**Background**

Clinical and research laboratories spin small samples in a bench microcentrifuge. Many now process 30 tubes at a time, some of them infectious. They need an exchangeable fixed-angle rotor with an aerosol-tight lid. If a tube breaks, staff must be able to carry the closed rotor to a safety cabinet.

**Goals**

- Hold 30 closed 1.5 or 2 mL tubes at 45°, the angle existing protocols use.
- Give at least 18,000 × g at every tube's bottom at the drive's 14,000 rpm.
- Open and close by gloved hand, without tools, with at most 60 N at each side of the grip.
- Come off the shaft with the lid still closed, leaving no loose parts.
- Weigh at most 1.6 kg with lid.
- Cost at most €250 to make, at 1,500 a year.

**Constraints**

- Tubes: 10.8 mm diameter under a 13 mm rim, up to 39.4 mm long below it, 3.75 g full.
- Shaft: upright 60° cone, 22 mm at its foot; M8 × 1.25 end reaching 25.5 mm above the foot. Torque 0.75 N m, anticlockwise from above.
- Fixing: the centrifuge's 5 mm hexagon key, 5 N m.
- Chamber: 220 mm diameter, 65 mm above the cone's foot and 10 mm below.
- Recognition: a Hall sensor under the rotor reads poles at 15.5 mm radius, at 0, 60, 180 and 240°.
- Balance grade G2.5 (ISO 21940-11), empty.
- Containment to IEC 61010-2-020, Annex AA.
- 35,000 runs, in a chamber cooled to −11 °C.
- Steam at 121 °C for 20 minutes, 70% ethanol, neutral detergent.

The maker is a laboratory-instrument firm with moulding, sheet-metal, milling, turning and balancing shops. It buys castings, forgings, composites, rubber parts, coatings and standard hardware, and has no heat treatment of its own.

## Design

**Thirty tubes in one ring**

At 14,000 rpm the rotor turns at 1,466 rad/s, so 18,000 × g needs every tube bottom at least 82 mm from the axis. With all its mass taken at 95 mm, a full tube pulls outward with 0.00375 × 1,466² × 0.095 = 766 N. That load, thirty times over, shapes the body.

Two rings of fifteen could make a smaller rotor. But an inner ring of 13 mm rims closes up at 31 mm radius, and its tube bottoms then lie only about 60 mm out, at some 13,000 × g. Moved out to 82 mm, it needs the outer ring stacked above it, and the two rings spin their tubes unequally. So I take one ring. Thirty rims touch at 62 mm radius. I put the mouths at 66.5 mm, where the pitch is 13.9 mm and the rims clear each other by 0.9 mm. A round-ended tube then reaches about 95 mm inside, which gives 20,800 × g.

The bores are 11 mm for the 10.8 mm tube. Their mouths lie on a 45° face, where the tubes' rims rest. That face is a cone, and a flat 13 mm rim would touch it only at two sides, 0.2 mm up. So each mouth gets a flat of its own, 13.4 mm across. A mouth opened to 12 mm would leave a hanging rim 19.6 mm² and load it with 28 MPa, close to what polypropylene bears. I break the edge by only 0.2 mm, to 11.4 mm, which leaves 30.7 mm². A half-round floor would support the tube's end best, but it needs a form tool. With the cost aim in mind I use two ordinary drills, 11 and 9.5 mm, whose points together follow the round end to within about 0.5 mm, and 1 mm at the very tip.

**A body that carries itself**

Most of the stress comes from the body's own mass. A free aluminium ring at the 98 mm outer radius sees 2,810 × 1,466² × 0.098² = 58 MPa. Titanium is stronger, but it would bring a body of about 1.15 kg to 1.8 kg, over the limit before the lid is on, and it breaks the cost aim. A casting risks pores in a part that must start 35,000 times. I choose 7075-T6 aluminium.

A forging would save chips, but it needs a die and a heat treatment that we would have to send out. Every face has to be cut anyway. Bar already has its temper, so at 1,500 a year I cut the body from bar and accept the waste.

Skirt and underside run parallel to the bores, which takes out metal that would only load the rest. The thinnest walls are 1.3 mm between bore and gutter and 1.4 mm behind the bore's end. Across the bore a tube presses with 766 × cos 45° = 541 N, or 1.4 MPa over 11 × 36 mm. Taking the 1.3 mm wall as a clamped strip gives 1.37 × 11² / (2 × 1.33²) = 47 MPa. Added to the ring stress that is about 105 MPa, roughly a quarter of yield, before notches, bending and the metal that the bores take out. Inside corners at web and hub get 5 to 8 mm radii.

G2.5 allows 2.5 / 1,466 = 1.7 µm of offset, or 2 g mm on the body. Drilled bores will not give that by themselves, so the web carries 2 mm of extra stock outside 54 mm radius for a balancing cut.

**Getting it off the shaft while closed**

The simplest lid is clamped by the same nut that holds the rotor. It loses at once: undo that nut and the rotor is open. I need two separate fixings, one inside the other.

A hollow post rises from the hub. Its inside belongs to the shaft nut and its outside to the lid. The post's wall keeps the sample space apart from the nut, and an 18 mm hole in the lid's knob lets the key through.

The nut is stainless 303 and sits in a 19 mm pocket under a bore circlip. It leaves the shaft's thread after 7.9 mm, can rise 8.75 mm, and stays with the rotor. Half a turn less would clear the thread by only 0.2 mm, and the cone's size and the circlip groove's height would need close tolerances. Two nested disc springs under its collar give 2 × 1,250 = 2,500 N at 0.3 mm deflection, so a little bedding-in does not lose the preload. But the key's 5 N m pulls some 3.1 to 4.2 kN through M8, at a nut factor of 0.2 to 0.15, which presses them about flat; a third disc or a stiffer pair has to be worked out. A stainless shim keeps their edge off the anodising.

On the 60° cone, friction of 0.1 carries 0.1 × 2,500 × 7.75 mm / sin 30° = 3.9 N m, five times the motor's torque. The cone also lets go by itself up to a friction of tan 30° = 0.58, so no puller is needed.

**A lid that does not drag its seal**

A bayonet at the rim would be quick, but it turns the whole lid and drags a 156 mm seal round the rim at each closing. A central knob turns while the lid stands still. The knob runs on M27 × 1.5, four full turns, on the post's outside. The drive's direction tends to tighten both this thread and the nut on run-up.

There are three leak paths, each with an O-ring:

- **Rim to lid:** 2.5 mm cord squeezed to 2 mm.
- **Knob to lid:** 2 mm cord squeezed to 1.6 mm.
- **Knob to post:** 2 mm cord squeezed to 1.65 mm, on a plain 28.5 mm shank below the thread. Its bore is 27.8 mm, so it passes the 27 mm thread without touching.

The first two are soft silicone to keep the torque low. The third slides along the post and is firmer EPDM.

The lid goes over the rim with 0.2 mm of play a side. Left there, a lid of about 175 g could sit 35 g mm out of balance. So its skirt lands on a 45° cone at the rim's foot, which centres it and stops the squeeze. A PTFE slip washer is the other stop, under the knob's collar. A spiral retaining ring holds the knob in the lid with 0.75 mm of float, so half a turn of opening starts to lift the lid off its seal. The knob has no such cone: about 50 g with 0.1 mm of play a side on the post could add 5 g mm, twice what G2.5 allows the closed rotor. Its fit must be tightened, or its thread shown to centre it.

The knob is 59.5 mm across with flutes 1.9 mm deep. At 3 N m, measured at the flutes, that is 3,000 / 55.7 = 54 N a side.

**Cutting and coating**

The body is turned in two chuckings, with the hollows roughed and the gutter cut on the mill. The bores are drilled, and their mouths spot-faced, in an indexing jig. Their axes pass 25 mm from the post's top corner, which leaves room for the drill's holder. The post's thread ends above the rim, so the threading tool can reach it. The lid is also 7075 bar. Its underside and seal groove are turned while the slice is still stiff, and the 2 mm wall is finished from the top. Body and lid are balanced, then hard anodised. The knob is turned 6061-T6, dyed red. Seals, springs, shim, circlip, retaining ring and magnets are bought to standard sizes.

**Putting it together**

Bond four samarium-cobalt magnets under the hub; they lie in opposite pairs and so balance. Drop shim, springs and nut into the post and fit the circlip. Put the two inner seals and the slip washer on the knob, pass it through the lid and snap on the retaining ring from below. Stretch the rim seal over the lid's lip into its side groove. Grease the thread and close.

**Check against the brief**

- **30 tubes at 45°:** met in size, with 0.1 mm play a side; tubes that hang by their rims wait for a spin test.
- **18,000 × g:** met, about 20,500 for a pointed tube and 20,800 for a round one.
- **60 N at the grip:** 54 N at 3 N m; the closing and opening torques themselves are to be tested.
- **Removal closed, no loose parts:** met.
- **1.6 kg:** met on an estimate of 1.4 kg, to be weighed.
- **Chamber:** met; 196 mm across, 57 mm above the cone's foot with the nut raised, 6 mm below.
- **Shaft, key and torque:** met in fit and grip; the raised nut clears the shaft's thread by 0.85 mm. The springs' load at 5 N m stays open.
- **Recognition:** the magnets are in place; the reading is to be tested.
- **G2.5:** not shown until the knob's play is settled; to be tested on each body and lid, and on the closed rotor.
- **Containment:** to be tested.
- **35,000 runs:** not shown; the peak stress at the bores must be worked out against the fatigue strength of anodised 7075. Then to be tested, with an overspeed run first.
- **−11 °C, steam, ethanol, detergent:** the materials suit them; sealing after repeated steam is to be tested.
- **€250:** not costed; bar, machine time, coating and bought parts must be added up before release. Bar, ordinary drills and standard bought parts serve it.

Some weak spots remain. A short tube hangs by its rim on a ring 0.8 mm wide, and so does every pointed one, as the floor lies 1 mm below even the longest tip. Without wall friction that is 541 N on 30.7 mm², or at least 18 MPa, still over half of what polypropylene bears, and a rim that gives way can spill an infectious sample. Before release short and pointed tubes must pass their own spin test. The gutter takes spills only at rest; at speed they are flung against the rim seal, so the containment test must include that. The knob gives no click, only a steep rise in torque, so a half-closed lid could be spun. It needs a mark or catch that shows it is home, which isn't in the model yet. Bleach and dishwashers attack the aluminium, and the thread needs grease after each autoclaving.

design.py (build123d, millimetres) builds the pieces and their assembly, and ends with product, the parts list, where each made piece names the folder of its shop programs. Its other words: bodies: what moves as one, the first standing still; joins: how the copies of a body hold; joints: a tree, each at 0 in the pose drawn; after: joints that move first; holds_by: the pair that keeps a setting, or hand, or load; loose: taken away before the rest moves; stops: copies that meet at the end of a range; order: each copy with the way it comes from, and how far; show: about six seconds of the product at work; stands: false if it is held, hung or bolted down; spins: how it spins; hosted: borne by the machine named in part_of; part_of: the larger machine; yearly: how many are made in a year; spec: the ratings, loads, sizes and flows of such a product; turn: leaves its place by turning.

FILE: design.py
import math

from build123d import *


EDGE, CORNER = 0.3, 0.5  # broken edges, and the inside corners that a turning tool leaves

# Rotor body; heights from the bench
NOSE_R, NOSE_ROUND = 89.5, 8.5  # centre and radius of the skirt's round foot
BAND_ANGLE, BAND_Z = 35, 15.5  # a steeper band joins the foot to the skirt
NECK_R, NECK_FILLET, SHOULDER_Z = 82.5, 5, 35.7
RIM_R, RIM_IN_R, RIM_Z, RIM_CONE = 80.9, 78.7, 41, 1  # the cone at the rim's foot centres and stops the lid
CREST_Z, GUTTER_IN_R, GUTTER_Z = 38.5, 73.7, 34  # spilt liquid drains into it at rest
FLOOR_Z, FLOOR_FILLET = 24.5, 8
MOUND_R, MOUND_Z = 35, 27.5  # the floor rises toward the post
WEB_Z, WEB_FILLET, HUB_D, HUB_Z = 16, 8, 40, 6  # underside
BALANCE_R, BALANCE_STOCK = 54, 2  # outside this radius the web carries stock for the balancing cut

# Tube bores: tube 1.5 hole and tube 2 hole
BORES, BORE_D, BORE_ANGLE, BORE_MOUTH_D = 30, 11, 45, 11.4
FLAT_D, FLAT_SINK = 13.4, 0.1  # each mouth has a flat for the tube's rim, sunk into the conical face
MOUTH_R, MOUTH_Z, FIRST_BORE = 66.5, 33, 213.5
TUBE_L = 39.4  # the longest tube, under its rim: it just reaches the floor, so that every tube sits on its rim
BORE_DEPTH, SEAT_D, SEAT_DEPTH = 36.2, 9.5, 37.5
TICKS, TICK_FROM, TICK_TO, TICK_ROUND, TICK_DEPTH = 6, 37.5, 47, 0.8, 0.15  # the scale of the places, shallow and round-bottomed

# Post, with four full turns of the lid's thread M27 x 1.5 above a plain shank, which is the post seal's land
THREAD_D, PITCH, THREAD_LEAD, RELIEF_D, RELIEF_W = 27, 1.5, 0.6, 24.8, 2
POST_Z, THREAD_TOP, THREAD_END = 51, 49, 43
PILOT_D, PILOT_ROUND = 25, 1
SHANK_D, SHANK_Z, POST_FILLET = 28.5, 39, 5  # a 20 degree lead-in for the seal ends at this height
POCKET_D, POCKET_Z = 19, 21
CONE_D, CONE_ANGLE, SHAFT_HOLE_D = 22, 60, 9  # seat for the motor shaft: it leads the shaft's end into its hole, and lets go when dry
CONE_Z = HUB_Z + (CONE_D - SHAFT_HOLE_D) / 2 / math.tan(math.radians(CONE_ANGLE / 2))
MAGNET_D, MAGNET_H, MAGNET_R, MAGNET_ANGLES = 4, 3, 15.5, (0, 60, 180, 240)  # the rotor's code
MAGNET_HOLE_D, MAGNET_HOLE_H, DRILL_POINT = 4.2, 3.2, 118  # with room for an epoxy that bears 150 C

# Rotor nut, greased, on nested disc springs DIN 2093 A 18 and a shim DIN 988, under a bore circlip DIN 472 19 x 1, which needs 10.4 clear to be fitted
NUT_D, NUT_H, NUT_CHAMFER = 10, 30.5, 1
SOCKET_AF, SOCKET_PILOT_D, SOCKET_DEPTH = 5.05, 5.1, 6  # for a hexagon key 5
COLLAR_D, COLLAR_H = 18.5, 14.5
NUT_THREAD_D, NUT_PITCH, NUT_TURNS = 8, 1.25, 7  # M8 on the motor shaft, which the nut leaves before its last half turn
NUT_THREAD_L, NUT_CORE_D, NUT_CORE_L = 13, 6.8, 16  # the thread's last three turns are the tap's lead
DISCS, DISC_D, DISC_IN_D, DISC_T, DISC_FREE, DISC_H = 2, 18, 9.2, 1, 1.4, 1.1  # the tight nut presses them with 2.5 kN
SHIM_D, SHIM_IN_D, SHIM_T = 18.9, 13, 0.5  # it keeps the springs' edge off the anodising
CLIP_GROOVE_D, CLIP_SLOT, CLIP_T, CLIP_B, CLIP_LUG, CLIP_HOLE, CLIP_GAP = 20, 1.1, 1, 2.2, 4.1, 2, 5
NUT_Z = POCKET_Z + SHIM_T + (DISCS - 1) * DISC_T + DISC_H
CLIP_Z = NUT_Z + COLLAR_H + NUT_TURNS * NUT_PITCH

# O-rings: the cord, and what it is squeezed to when the lid is screwed home
RIM_CORD, RIM_GLAND = 2.5, 2
KNOB_CORD, KNOB_GLAND = 2, 1.6
POST_CORD, POST_GLAND = 2, 1.65

# Lid; heights from its skirt's edge
LID_R, SKIRT_H, FLANGE_R, FLANGE_H = 83.3, 7.3, 78.5, 9.3
CROWN_R, CROWN_H, DISH_R, DISH_FLOOR_R, DISH_H, DISH_FILLET = 64, 17, 59, 38, 10.5, 10
LID_WALL, LID_HUB_R, LID_HUB_H, LID_BORE_D, LIP_FILLET = 2, 28, 5.5, 35.2, 8.5  # the hub's underside takes the balancing cut
RIM_PLAY, SKIRT_CONE, LIP_R, LIP_H, GROOVE_ROUND = 0.2, 0.5, 76, 3.5, 0.8  # the groove that takes the rim
UNDERCUT, UNDERCUT_W = 0.5, 2.3  # a side groove in the lip holds the rim seal
WASHER_D, WASHER_IN_D, RECESS_D, RECESS_H, RECESS_CORNER = 48, 40.5, 48.5, 9.2, 0.3  # the slip washer walls in the knob's seal
SKIRT_IN_R, LIP_OUT_R = RIM_R + RIM_PLAY, RIM_IN_R - RIM_PLAY
CLOSED_Z = SHOULDER_Z + RIM_CONE - RIM_PLAY - SKIRT_CONE  # the skirt's edge on the closed rotor, cone on cone
GROOVE_H = RIM_Z - CLOSED_Z + RIM_GLAND

# Knob; heights as for the lid
KNOB_D, GRIP_H, KNOB_H, KNOB_ROUND = 59.5, 13.5, 25, 1
CUP_D, CUP_H, CUP_FLOOR, CUP_FILLET, KEY_HOLE_D = 52.5, 16.5, 1, 1.5, 18
FLUTES, FLUTE_R, FLUTE_DEPTH, KNOB_TURNED = 8, 25, 1.9, -4.5
SLEEVE_D, SLEEVE_H, SLEEVE_BORE_D, KNOB_RELIEF_D, KNOB_RELIEF_W = 35, -2, 28.7, 27.4, 2.15
POST_SEAL_H, POST_SEAL_W, GROOVE_EDGE = -0.5, 2.65, 0.2  # a groove of its own in the sleeve's plain mouth
KNOB_TURNS, FLOAT = 4, 0.75  # after half a turn the retaining ring lifts the lid; the float is too small for the washer to leave its recess
RING_D, RING_GROOVE_D, RING_SLOT, RING_T = 39, 33, 1.6, 1.5  # a DIN 471 groove; the ring's turns lock together, so it cannot spread at speed
SEAT_H, RING_H, CEILING_H = RECESS_H + KNOB_GLAND, LID_HUB_H - FLOAT, CUP_H - CUP_FLOOR
KNOB_THREAD_TOP, KNOB_THREAD_END = CEILING_H - KNOB_RELIEF_W, THREAD_TOP - KNOB_TURNS * PITCH - CLOSED_Z

LEAN, LID_X, LIFT = 15.6, 135.3, 45
LID_Z = (LID_R - EDGE) * math.sin(math.radians(LEAN))

leaning = Pos(LID_X, 0, LID_Z) * Rot(0, LEAN, 0)
bore_places = [Rot(0, 0, FIRST_BORE - k * 360 / BORES) * Pos(MOUTH_R, 0, MOUTH_Z) * Rot(0, -BORE_ANGLE, 0) for k in range(BORES)]
magnet_places = [Rot(0, 0, angle) * Pos(MAGNET_R, 0, HUB_Z) for angle in MAGNET_ANGLES]
STANDING = (Align.CENTER, Align.CENTER, Align.MIN)


def corners(*points):
    """The vertices of the sketch in hand that lie at these points."""
    return [vertices().sort_by_distance((*point, 0))[0] for point in points]


def point_length(d):
    """How far a drill's point runs ahead of its full diameter."""
    return d / 2 / math.tan(math.radians(DRILL_POINT / 2))


def rotor_section():
    widest, land = NOSE_R + NOSE_ROUND, WEB_Z - BALANCE_STOCK
    flank = NOSE_ROUND * math.sqrt(2)  # skirt and underside run along the bores
    neck, web = (NECK_R, widest + flank - NECK_R), (widest - flank - land, land)
    band = Vector(NOSE_R, NOSE_ROUND) + Vector(NOSE_ROUND, 0).rotate(Axis.Z, BAND_ANGLE)
    crease = (band.X - (BAND_Z - band.Y) * math.tan(math.radians(BAND_ANGLE)), BAND_Z)
    floor, crest = [(MOUTH_R - MOUTH_Z + z - FLAT_SINK * math.sqrt(2), z) for z in (FLOOR_Z, CREST_Z)]  # the face of the bores' mouths
    step = (BALANCE_R - BALANCE_STOCK, WEB_Z)
    with BuildSketch() as section:
        with BuildLine():
            outline = Polyline(
                (NOSE_R - flank / 2, NOSE_ROUND - flank / 2), web, (BALANCE_R, land), step, (HUB_D / 2, WEB_Z), (HUB_D / 2, HUB_Z),  # underside and hub
                (CONE_D / 2, HUB_Z), (SHAFT_HOLE_D / 2, CONE_Z),  # shaft seat
                (SHAFT_HOLE_D / 2, POCKET_Z), (POCKET_D / 2, POCKET_Z), (POCKET_D / 2, POST_Z),  # nut pocket
                (PILOT_D / 2, POST_Z), (PILOT_D / 2, THREAD_TOP + THREAD_LEAD), (THREAD_D / 2, THREAD_TOP),  # post
                (THREAD_D / 2, THREAD_END - RELIEF_W), (SHANK_D / 2, SHANK_Z), (SHANK_D / 2, MOUND_Z),  # shank
                (MOUND_R, FLOOR_Z), floor, crest, (RIM_IN_R, CREST_Z),  # bowl
                (RIM_IN_R, RIM_Z), (RIM_R, RIM_Z), (RIM_R, SHOULDER_Z + RIM_CONE), (RIM_R + RIM_CONE, SHOULDER_Z), (NECK_R, SHOULDER_Z),  # rim
                neck, crease, band)  # skirt
            ThreePointArc(outline @ 1, (widest, NOSE_ROUND), outline @ 0)
        make_face()
        fillet(corners(neck), NECK_FILLET)
        fillet(corners(floor), FLOOR_FILLET)
        fillet(corners(web), WEB_FILLET)
        fillet(corners((SHANK_D / 2, MOUND_Z), (HUB_D / 2, WEB_Z), step), POST_FILLET)
        fillet(corners((PILOT_D / 2, POST_Z)), PILOT_ROUND)
        chamfer(corners((RIM_IN_R, RIM_Z), (RIM_R, RIM_Z), (NECK_R, SHOULDER_Z), (POCKET_D / 2, POST_Z), (HUB_D / 2, HUB_Z), (CONE_D / 2, HUB_Z)), EDGE)
    return section.sketch


def make_rotor():
    lead = (BORE_MOUTH_D - BORE_D) / 2
    with BuildPart() as bore:
        with BuildSketch(Plane.XZ):
            Polygon((0, -SEAT_DEPTH - point_length(SEAT_D)), (SEAT_D / 2, -SEAT_DEPTH), (SEAT_D / 2, -BORE_DEPTH - point_length(BORE_D - SEAT_D)),  # floor
                    (BORE_D / 2, -BORE_DEPTH), (BORE_D / 2, -lead), (BORE_MOUTH_D / 2, 0), (FLAT_D / 2, 0), (FLAT_D / 2, 1), (0, 1), align=None)  # mouth and flat
        revolve(axis=Axis.Z)
    with BuildPart() as rotor:
        with BuildSketch(Plane.XZ):
            add(rotor_section())
            with Locations(((GUTTER_IN_R + RIM_IN_R) / 2, RIM_Z)):  # gutter
                SlotOverall(2 * (RIM_Z - GUTTER_Z), RIM_IN_R - GUTTER_IN_R, rotation=90, mode=Mode.SUBTRACT)
            with Locations((RELIEF_D / 2, THREAD_END - RELIEF_W)):  # the thread's relief
                Rectangle(THREAD_D - RELIEF_D, RELIEF_W, align=Align.MIN, mode=Mode.SUBTRACT)
            with Locations((0, CLIP_Z), (0, POCKET_Z)):  # circlip groove, and a relief for the shim's edge
                Rectangle(CLIP_GROOVE_D / 2, CLIP_SLOT, align=Align.MIN, mode=Mode.SUBTRACT)
        revolve(axis=Axis.Z)
        with Locations(*bore_places):
            add(bore.part, mode=Mode.SUBTRACT)
        with Locations((0, 0, FLOOR_Z + TICK_ROUND - TICK_DEPTH)), PolarLocations((TICK_FROM + TICK_TO) / 2, TICKS, FIRST_BORE):  # a tick at each fifth bore
            Cylinder(TICK_ROUND, TICK_TO - TICK_FROM, rotation=(0, 90, 0), mode=Mode.SUBTRACT)
        with Locations(*magnet_places):
            Cylinder(MAGNET_HOLE_D / 2, MAGNET_HOLE_H, align=STANDING, mode=Mode.SUBTRACT)
            with Locations((0, 0, MAGNET_HOLE_H)):
                Cone(MAGNET_HOLE_D / 2, 0, point_length(MAGNET_HOLE_D), align=STANDING, mode=Mode.SUBTRACT)
    return rotor.part


def lid_section():
    drop = CROWN_H - FLANGE_H
    dome = ((FLANGE_R - CROWN_R) ** 2 + drop**2) / (2 * drop)
    lip_top = CROWN_H - dome + math.sqrt((dome - LID_WALL) ** 2 - (LIP_R - CROWN_R) ** 2)
    with BuildSketch() as section:
        with BuildLine():
            rim = Polyline((LIP_R, lip_top), (LIP_R, LIP_H), (LIP_OUT_R, LIP_H), (LIP_OUT_R, GROOVE_H), (SKIRT_IN_R, GROOVE_H),  # lip and groove
                           (SKIRT_IN_R, 0), (LID_R, 0), (LID_R, SKIRT_H), (FLANGE_R, FLANGE_H))  # skirt and flange
            dish = Polyline(
                (CROWN_R, CROWN_H), (DISH_R, CROWN_H), (DISH_FLOOR_R, DISH_H), (RECESS_D / 2, DISH_H), (RECESS_D / 2, RECESS_H), (LID_BORE_D / 2, RECESS_H),  # top
                (LID_BORE_D / 2, LID_HUB_H), (LID_HUB_R, LID_HUB_H), (DISH_R, CROWN_H - LID_WALL), (CROWN_R, CROWN_H - LID_WALL))  # underside
            RadiusArc(dish @ 0, rim @ 1, dome)
            RadiusArc(dish @ 1, rim @ 0, dome - LID_WALL)
        make_face()
        fillet(corners((DISH_R, CROWN_H), (DISH_FLOOR_R, DISH_H), (DISH_R, CROWN_H - LID_WALL)), DISH_FILLET)
        fillet(corners((LIP_R, lip_top)), LIP_FILLET)
        fillet(corners((SKIRT_IN_R, GROOVE_H)), GROOVE_ROUND)
        fillet(corners((FLANGE_R, FLANGE_H)), CORNER)
        fillet(corners((RECESS_D / 2, RECESS_H)), RECESS_CORNER)
        chamfer(corners((SKIRT_IN_R, 0), (LIP_OUT_R, LIP_H)), SKIRT_CONE)
        chamfer(corners((LID_R, 0), (LIP_R, LIP_H), (LID_BORE_D / 2, LID_HUB_H), (LID_BORE_D / 2, RECESS_H)), EDGE)
    return section.sketch


def make_lid():
    with BuildPart() as lid:
        with BuildSketch(Plane.XZ):
            add(lid_section())
            with Locations((LIP_OUT_R, GROOVE_H)):  # side groove for the rim seal
                Rectangle(UNDERCUT, UNDERCUT_W, align=Align.MAX, mode=Mode.SUBTRACT)
        revolve(axis=Axis.Z)
    return lid.part


def knob_section():
    with BuildSketch() as section:
        Polygon((SLEEVE_BORE_D / 2, SLEEVE_H), (SLEEVE_D / 2, SLEEVE_H), (SLEEVE_D / 2, SEAT_H), (WASHER_D / 2, SEAT_H), (WASHER_D / 2, GRIP_H),  # sleeve and collar
                (KNOB_D / 2, GRIP_H), (KNOB_D / 2, KNOB_H), (CUP_D / 2, KNOB_H), (CUP_D / 2, CUP_H), (KEY_HOLE_D / 2, CUP_H), (KEY_HOLE_D / 2, CEILING_H),  # cup
                (THREAD_D / 2, CEILING_H), (THREAD_D / 2, KNOB_THREAD_END), (SLEEVE_BORE_D / 2, KNOB_THREAD_END - THREAD_LEAD), align=None)  # thread
        fillet(corners((CUP_D / 2, CUP_H)), CUP_FILLET)
        fillet(corners((KNOB_D / 2, KNOB_H)), KNOB_ROUND)
        fillet(corners((WASHER_D / 2, GRIP_H)), CORNER)
        chamfer(corners((SLEEVE_BORE_D / 2, SLEEVE_H)), CORNER)
        chamfer(corners((KNOB_D / 2, GRIP_H), (CUP_D / 2, KNOB_H), (KEY_HOLE_D / 2, CUP_H), (SLEEVE_D / 2, SLEEVE_H)), EDGE)
    return section.sketch


def make_knob():
    with BuildPart() as knob:
        with BuildSketch(Plane.XZ):
            add(knob_section())
            with Locations((0, KNOB_THREAD_TOP)):  # the thread's relief
                Rectangle(KNOB_RELIEF_D / 2, KNOB_RELIEF_W, align=Align.MIN, mode=Mode.SUBTRACT)
            with Locations((0, POST_SEAL_H)):  # groove for the post seal
                Rectangle(SHANK_D / 2 + POST_GLAND, POST_SEAL_W, align=Align.MIN, mode=Mode.SUBTRACT)
            chamfer(corners((SLEEVE_BORE_D / 2, POST_SEAL_H), (SLEEVE_BORE_D / 2, POST_SEAL_H + POST_SEAL_W)), GROOVE_EDGE)
            with Locations((RING_GROOVE_D / 2, RING_H)):  # groove for the retaining ring
                Rectangle(SLEEVE_D - RING_GROOVE_D, RING_SLOT, align=(Align.MIN, Align.MAX), mode=Mode.SUBTRACT)
        revolve(axis=Axis.Z)
        with BuildSketch(Plane.XY.offset(GRIP_H)):
            with PolarLocations(KNOB_D / 2 - FLUTE_DEPTH + FLUTE_R, FLUTES):
                Circle(FLUTE_R)
        extrude(amount=KNOB_H - GRIP_H, mode=Mode.SUBTRACT)
    return knob.part


def nut_section():
    with BuildSketch() as section:
        Polygon((NUT_THREAD_D / 2, 0), (COLLAR_D / 2, 0), (COLLAR_D / 2, COLLAR_H), (NUT_D / 2, COLLAR_H), (NUT_D / 2, NUT_H),
                (SOCKET_PILOT_D / 2, NUT_H), (SOCKET_PILOT_D / 2, NUT_CORE_L + point_length(NUT_CORE_D - SOCKET_PILOT_D)),
                (NUT_CORE_D / 2, NUT_CORE_L), (NUT_CORE_D / 2, NUT_THREAD_L), (NUT_THREAD_D / 2, NUT_THREAD_L), align=None)
        fillet(corners((NUT_D / 2, COLLAR_H)), CORNER)
        chamfer(corners((NUT_D / 2, NUT_H)), NUT_CHAMFER)
        chamfer(corners((COLLAR_D / 2, 0), (COLLAR_D / 2, COLLAR_H), (NUT_THREAD_D / 2, 0)), EDGE)
    return section.sketch


def make_rotor_nut():
    with BuildPart() as nut:
        with BuildSketch(Plane.XZ):
            add(nut_section())
        revolve(axis=Axis.Z)
        with BuildSketch(Plane.XY.offset(NUT_H)):
            RegularPolygon(SOCKET_AF / 2, 6, major_radius=False)
        extrude(amount=-SOCKET_DEPTH, mode=Mode.SUBTRACT)
    return nut.part


def flat_ring(d, bore, thickness):
    with BuildPart() as ring:
        with BuildSketch():
            Circle(d / 2)
            Circle(bore / 2, mode=Mode.SUBTRACT)
        extrude(amount=thickness)
    return ring.part


def make_slip_washer():
    return flat_ring(WASHER_D, WASHER_IN_D, KNOB_GLAND)


def make_shim():
    return flat_ring(SHIM_D, SHIM_IN_D, SHIM_T)


def make_retaining_ring():
    return flat_ring(RING_D, RING_GROOVE_D, RING_T)


def make_o_ring(bore, cord):
    with BuildPart() as ring:
        Torus((bore + cord) / 2, cord / 2)
    return ring.part


def make_magnet():
    with BuildPart() as magnet:
        Cylinder(MAGNET_D / 2, MAGNET_H, align=STANDING)
    return magnet.part


def make_disc_spring():
    with BuildPart() as disc:
        with BuildSketch(Plane.XZ):
            Polygon((DISC_D / 2, 0), (DISC_D / 2, DISC_T), (DISC_IN_D / 2, DISC_H), (DISC_IN_D / 2, DISC_H - DISC_T), align=None)
        revolve(axis=Axis.Z)
    return disc.part


def make_bore_circlip():
    outer = CLIP_GROOVE_D / 2
    reach, across = outer - CLIP_LUG + CLIP_HOLE, CLIP_GAP / 2 + CLIP_HOLE
    turn = math.asin(across / reach)
    with BuildPart() as ring:
        with BuildSketch():
            Circle(outer + CLIP_B)
            with Locations((0, -0.2 * CLIP_B)):  # it thins toward its lugs
                Circle(outer - 0.8 * CLIP_B, mode=Mode.SUBTRACT)
            with Locations(Rot(0, 0, math.degrees(turn)) * Pos(-CLIP_GAP / 4, -outer)):
                Rectangle(2 * CLIP_HOLE + CLIP_GAP / 2, 2 * CLIP_LUG)
            mirror(about=Plane.YZ)
            Circle(outer, mode=Mode.INTERSECT)
            Rectangle(CLIP_GAP, 2 * outer, align=(Align.CENTER, Align.MAX), mode=Mode.SUBTRACT)
            with Locations(*[(side * across, -reach * math.cos(turn)) for side in (-1, 1)]):  # for the pliers
                Circle(CLIP_HOLE / 2, mode=Mode.SUBTRACT)
        extrude(amount=CLIP_T)
    return ring.part


if __name__ == "__main__":
    magnet, disc = make_magnet(), make_disc_spring()
    assembly = Compound(children=[
        Location() * make_rotor(),  # Rotor-1
        *[place * Pos(0, 0, MAGNET_HOLE_H - MAGNET_H) * magnet for place in magnet_places],  # Magnet
        Pos(0, 0, POCKET_Z) * make_shim(),  # Shim-1
        *[Pos(0, 0, POCKET_Z + SHIM_T + k * DISC_T) * disc for k in range(DISCS)],  # Disc spring
        Pos(0, 0, NUT_Z) * make_rotor_nut(),  # Rotor nut-1
        Pos(0, 0, CLIP_Z) * make_bore_circlip(),  # Bore circlip-1
        leaning * make_lid(),  # Lid-1
        leaning * Pos(0, 0, GROOVE_H - RIM_CORD / 2) * make_o_ring(2 * (LIP_OUT_R - UNDERCUT), RIM_CORD),  # Rim seal-1
        leaning * Pos(0, 0, RECESS_H) * make_slip_washer(),  # Slip washer-1
        leaning * Rot(0, 0, KNOB_TURNED) * make_knob(),  # Knob-1
        leaning * Pos(0, 0, SEAT_H - KNOB_GLAND / 2) * make_o_ring(SLEEVE_D, KNOB_CORD),  # Knob seal-1
        leaning * Pos(0, 0, POST_SEAL_H + POST_SEAL_W / 2) * make_o_ring(SHANK_D + 2 * (POST_GLAND - POST_CORD), POST_CORD),  # Post seal-1
        leaning * Pos(0, 0, RING_H - RING_T) * make_retaining_ring(),  # Retaining ring-1
    ])

lid_up = Vector(0, 0, 1).rotate(Axis.Y, LEAN)
grip = (leaning * Pos(0, FLUTE_DEPTH - KNOB_D / 2, KNOB_H - 4)).position
swing = 0.5 / math.tan(math.radians(LEAN / 2))
pole = [LID_X / 2 - swing * (CLOSED_Z - LID_Z), 0, (LID_Z + CLOSED_Z) / 2 - swing * LID_X]
knob_free, nut_free = 360 * KNOB_TURNS, 360 * NUT_TURNS
magnets = [f"Magnet-{k + 1}" for k in range(len(MAGNET_ANGLES))]
by_knob = {"grip": "Knob-1", "at": grip, "hold": "Rotor-1", "source": "worked"}
by_key = {"grip": "Rotor nut-1", "at": [NUT_D / 2, 0, NUT_Z + NUT_H - NUT_CHAMFER], "hold": "Rotor-1", "source": "worked",
          "by": [["Rotor nut-1", "Disc spring-2"], "thread of the motor shaft"]}  # the hand holds a hexagon key in the nut
by_body = {"mate": "motor shaft", "grip": "Rotor-1", "at": [0, -NECK_R, SHOULDER_Z - 3], "by": ["weight"], "source": "worked"}
sealing = [["Knob seal-1", "Lid-1"], ["Post seal-1", "Rotor-1"], ["Rim seal-1", "Rotor-1"], ["Knob-1", "Slip washer-1"], ["Knob-1", "Rotor-1"]]
stainless = {"material": "stainless spring steel 301", "finish": "stainless steel"}

product = {
    "name": "Fixed-angle rotor 30 x 1.5/2 mL with aerosol-tight lid",
    "yearly": 1500,
    "part_of": "bench microcentrifuge",
    "stands": False,  # in use its nut bolts it to the motor shaft
    "pieces": {
        "Rotor": {"folder": "rotor", "material": "aluminium 7075-T6", "finish": "#5a4e3a hard anodised aluminium",
                  "threads": [{"male": True, "d": THREAD_D, "pitch": PITCH, "from": [0, 0, THREAD_TOP], "to": [0, 0, THREAD_END]}]},
        "Lid": {"folder": "lid", "material": "aluminium 7075-T6", "finish": "#5a4e3a hard anodised aluminium"},
        "Knob": {"folder": "knob", "material": "aluminium 6061-T6", "finish": "#d0161a anodised aluminium",
                 "threads": [{"male": False, "d": THREAD_D, "pitch": PITCH, "from": [0, 0, KNOB_THREAD_END], "to": [0, 0, KNOB_THREAD_TOP]}]},
        "Rotor nut": {"folder": "rotor_nut", "material": "stainless steel 303", "finish": "stainless steel"},
        "Slip washer": {"folder": "slip_washer", "material": "PTFE", "finish": "black plastic"},  # a carbon-filled grade
        "Rim seal": {"bought": "O-ring 150 x 2.5, 50 Shore A, stretched into its groove", "material": "silicone", "finish": "black rubber"},
        "Knob seal": {"bought": "ORING 35x2", "material": "silicone", "finish": "black rubber"},  # 50 Shore A, greased
        "Post seal": {"bought": "ORING 28x2", "material": "rubber EPDM", "finish": "black rubber"},  # 70 Shore A, greased
        "Magnet": {"bought": "samarium-cobalt disc magnet 4 x 3, for 250 C", "finish": "nickel", "grams": 0.3},
        "Shim": {"bought": "shim ring DIN 988 13 x 19 x 0.5", "grams": 0.6, **stainless},
        "Disc spring": {"bought": f"disc spring DIN 2093 A, 18 x 9.2 x 1, 1250 N, {DISC_FREE} high when free", "grams": 1.5, **stainless},
        "Bore circlip": {"bought": "bore circlip DIN 472 19 x 1, groove 20 x 1.1", "grams": 0.8, **stainless},
        "Retaining ring": {"bought": "self-locking two-turn spiral retaining ring for shaft 35, groove 33 x 1.6", "grams": 4, **stainless},
    },
    "bodies": {"rotor": ["Rotor-1"], "nut": ["Rotor nut-1"], "lid": ["Lid-1", "Rim seal-1", "Slip washer-1"],
               "knob": ["Knob-1", "Knob seal-1", "Post seal-1", "Retaining ring-1"]},
    "joins": [*[[copy, "Rotor-1", "glue"] for copy in magnets],
              ["Bore circlip-1", "Rotor-1", "snap"], ["Retaining ring-1", "Knob-1", "snap"],
              ["Rim seal-1", "Lid-1", "snap"]],
    "joints": [
        {"name": "nut", "type": "screw", "on": "rotor", "moves": "nut", "at": [0, 0, NUT_Z], "axis": [0, 0, 1], "pitch": NUT_PITCH,
         "range": [0, nut_free], "hosted": True},
        {"name": "lid", "type": "turn-slide", "on": "rotor", "moves": "lid", "at": pole, "axis": [0, 0, 1], "about": [0, -1, 0],
         "range": {"slide": [0, LIFT], "turn": [0, LEAN]}, "after": {"lid.slide": LIFT}, "loose": True},
        {"name": "knob", "type": "hinge", "on": "lid", "moves": "knob", "at": leaning.position, "axis": lid_up, "after": {"lid.turn": LEAN},
         "holds_by": ["Knob seal-1", "Lid-1"]},
    ],
    "stops": [{"joint": "nut", "at": 0, "between": ["Rotor nut-1", "Disc spring-2"]},
              {"joint": "nut", "at": nut_free, "between": ["Rotor nut-1", "Bore circlip-1"]}],
    "spins": {"axis": [0, 0, 1], "at": [0, 0, 0]},  # only closed and on the motor shaft, anticlockwise, which tightens nut and knob
    "order": [
        {"put": ["Rotor-1"]},
        {"put": magnets, "from": [0, 0, -1], "travel": 15},
        *[{"put": [copy], "from": [0, 0, 1], "travel": 30} for copy in ("Shim-1", "Disc spring-1", "Disc spring-2", "Rotor nut-1", "Bore circlip-1")],
        {"group": "lid", "steps": [
            {"put": ["Knob-1"]},
            *[{"put": [copy], "from": -lid_up, "travel": 25} for copy in ("Post seal-1", "Knob seal-1", "Slip washer-1", "Lid-1", "Retaining ring-1", "Rim seal-1")]]},
        {"put": ["@lid"], "from": [0, 0, 1], "travel": 60}],
    "show": [
        {"move": {"nut": nut_free}, "seconds": 0.4},
        {"move": {"nut": 0}, "seconds": 0.7},
        {"move": {"lid.slide": LIFT}, "seconds": 0.6},
        {"move": {"lid.turn": LEAN}, "seconds": 0.8},
        {"move": {"lid.slide": KNOB_TURNS * PITCH, "knob": knob_free}, "seconds": 0.7},
        {"move": {"lid.slide": 0, "knob": 0}, "seconds": 1.4},
        {"move": {"spin": 1440}, "seconds": 1.8}],
    "spec": {
        "mates": [["Rotor-1", "tube 1.5 hole"], ["Rotor-1", "tube 2 hole"]],
        "wetted": ["Rotor-1", "Lid-1", "Knob-1", "Rim seal-1", "Knob seal-1", "Post seal-1", "Retaining ring-1"],  # only after a tube breaks
        "meets": ["water", "ethanol", "autoclave"], "range_c": [-11, 121], "rpm": 14000, "rcf": 20817, "grams": 1400,
        "loads": [{"joint": "nut", "newton_metres": 5}, {"joint": "knob", "newton_metres": 3}],
        "acts": [
            {"act": "set rotor on the shaft", **by_body, "curve": [[0, -12], [25, -12]]},
            {"act": "rotor fix", "joint": "nut", "from": nut_free, "to": 0, **by_key, "curve": [[nut_free, 20], [90, 30], [45, 2600], [0, 5000]]},
            {"act": "tube into hole", "mate": "tube 1.5", "hold": "Rotor-1", "by": ["weight"], "curve": [[0, -0.02], [TUBE_L, -0.02]], "source": "worked"},
            {"act": "lift", "joint": "lid.slide", "from": 0, "to": LIFT, **by_knob, "curve": [[0, 2.2], [LIFT, 2.2]]},
            {"act": "set lid down", "joint": "lid.slide", "from": LIFT, "to": 0, **by_knob, "curve": [[LIFT, -2.2], [0, -2.2]]},
            {"act": "rotor lid", "joint": "knob", "from": knob_free, "to": 0, **by_knob, "by": sealing,
             "curve": [[knob_free, 20], [840, 30], [600, 200], [120, 250], [20, 1700], [0, 2500]]},
            {"act": "rotor lid open", "joint": "knob", "from": 0, "to": knob_free, **by_knob, "by": sealing,
             "curve": [[0, 1900], [20, 1300], [120, 250], [600, 200], [840, 30], [knob_free, 20]]},
            {"act": "tube from hole", "mate": "tube 1.5", "hold": "Rotor-1", "by": ["weight"], "curve": [[0, 0.1], [TUBE_L, 0.03]], "source": "worked"},
            {"act": "rotor fix undone", "joint": "nut", "from": 0, "to": nut_free, **by_key, "curve": [[0, 3800], [45, 2000], [90, 30], [nut_free, 20]]},
            {"act": "lift rotor off the shaft", **by_body, "curve": [[0, 12], [25, 12]]}]},
}
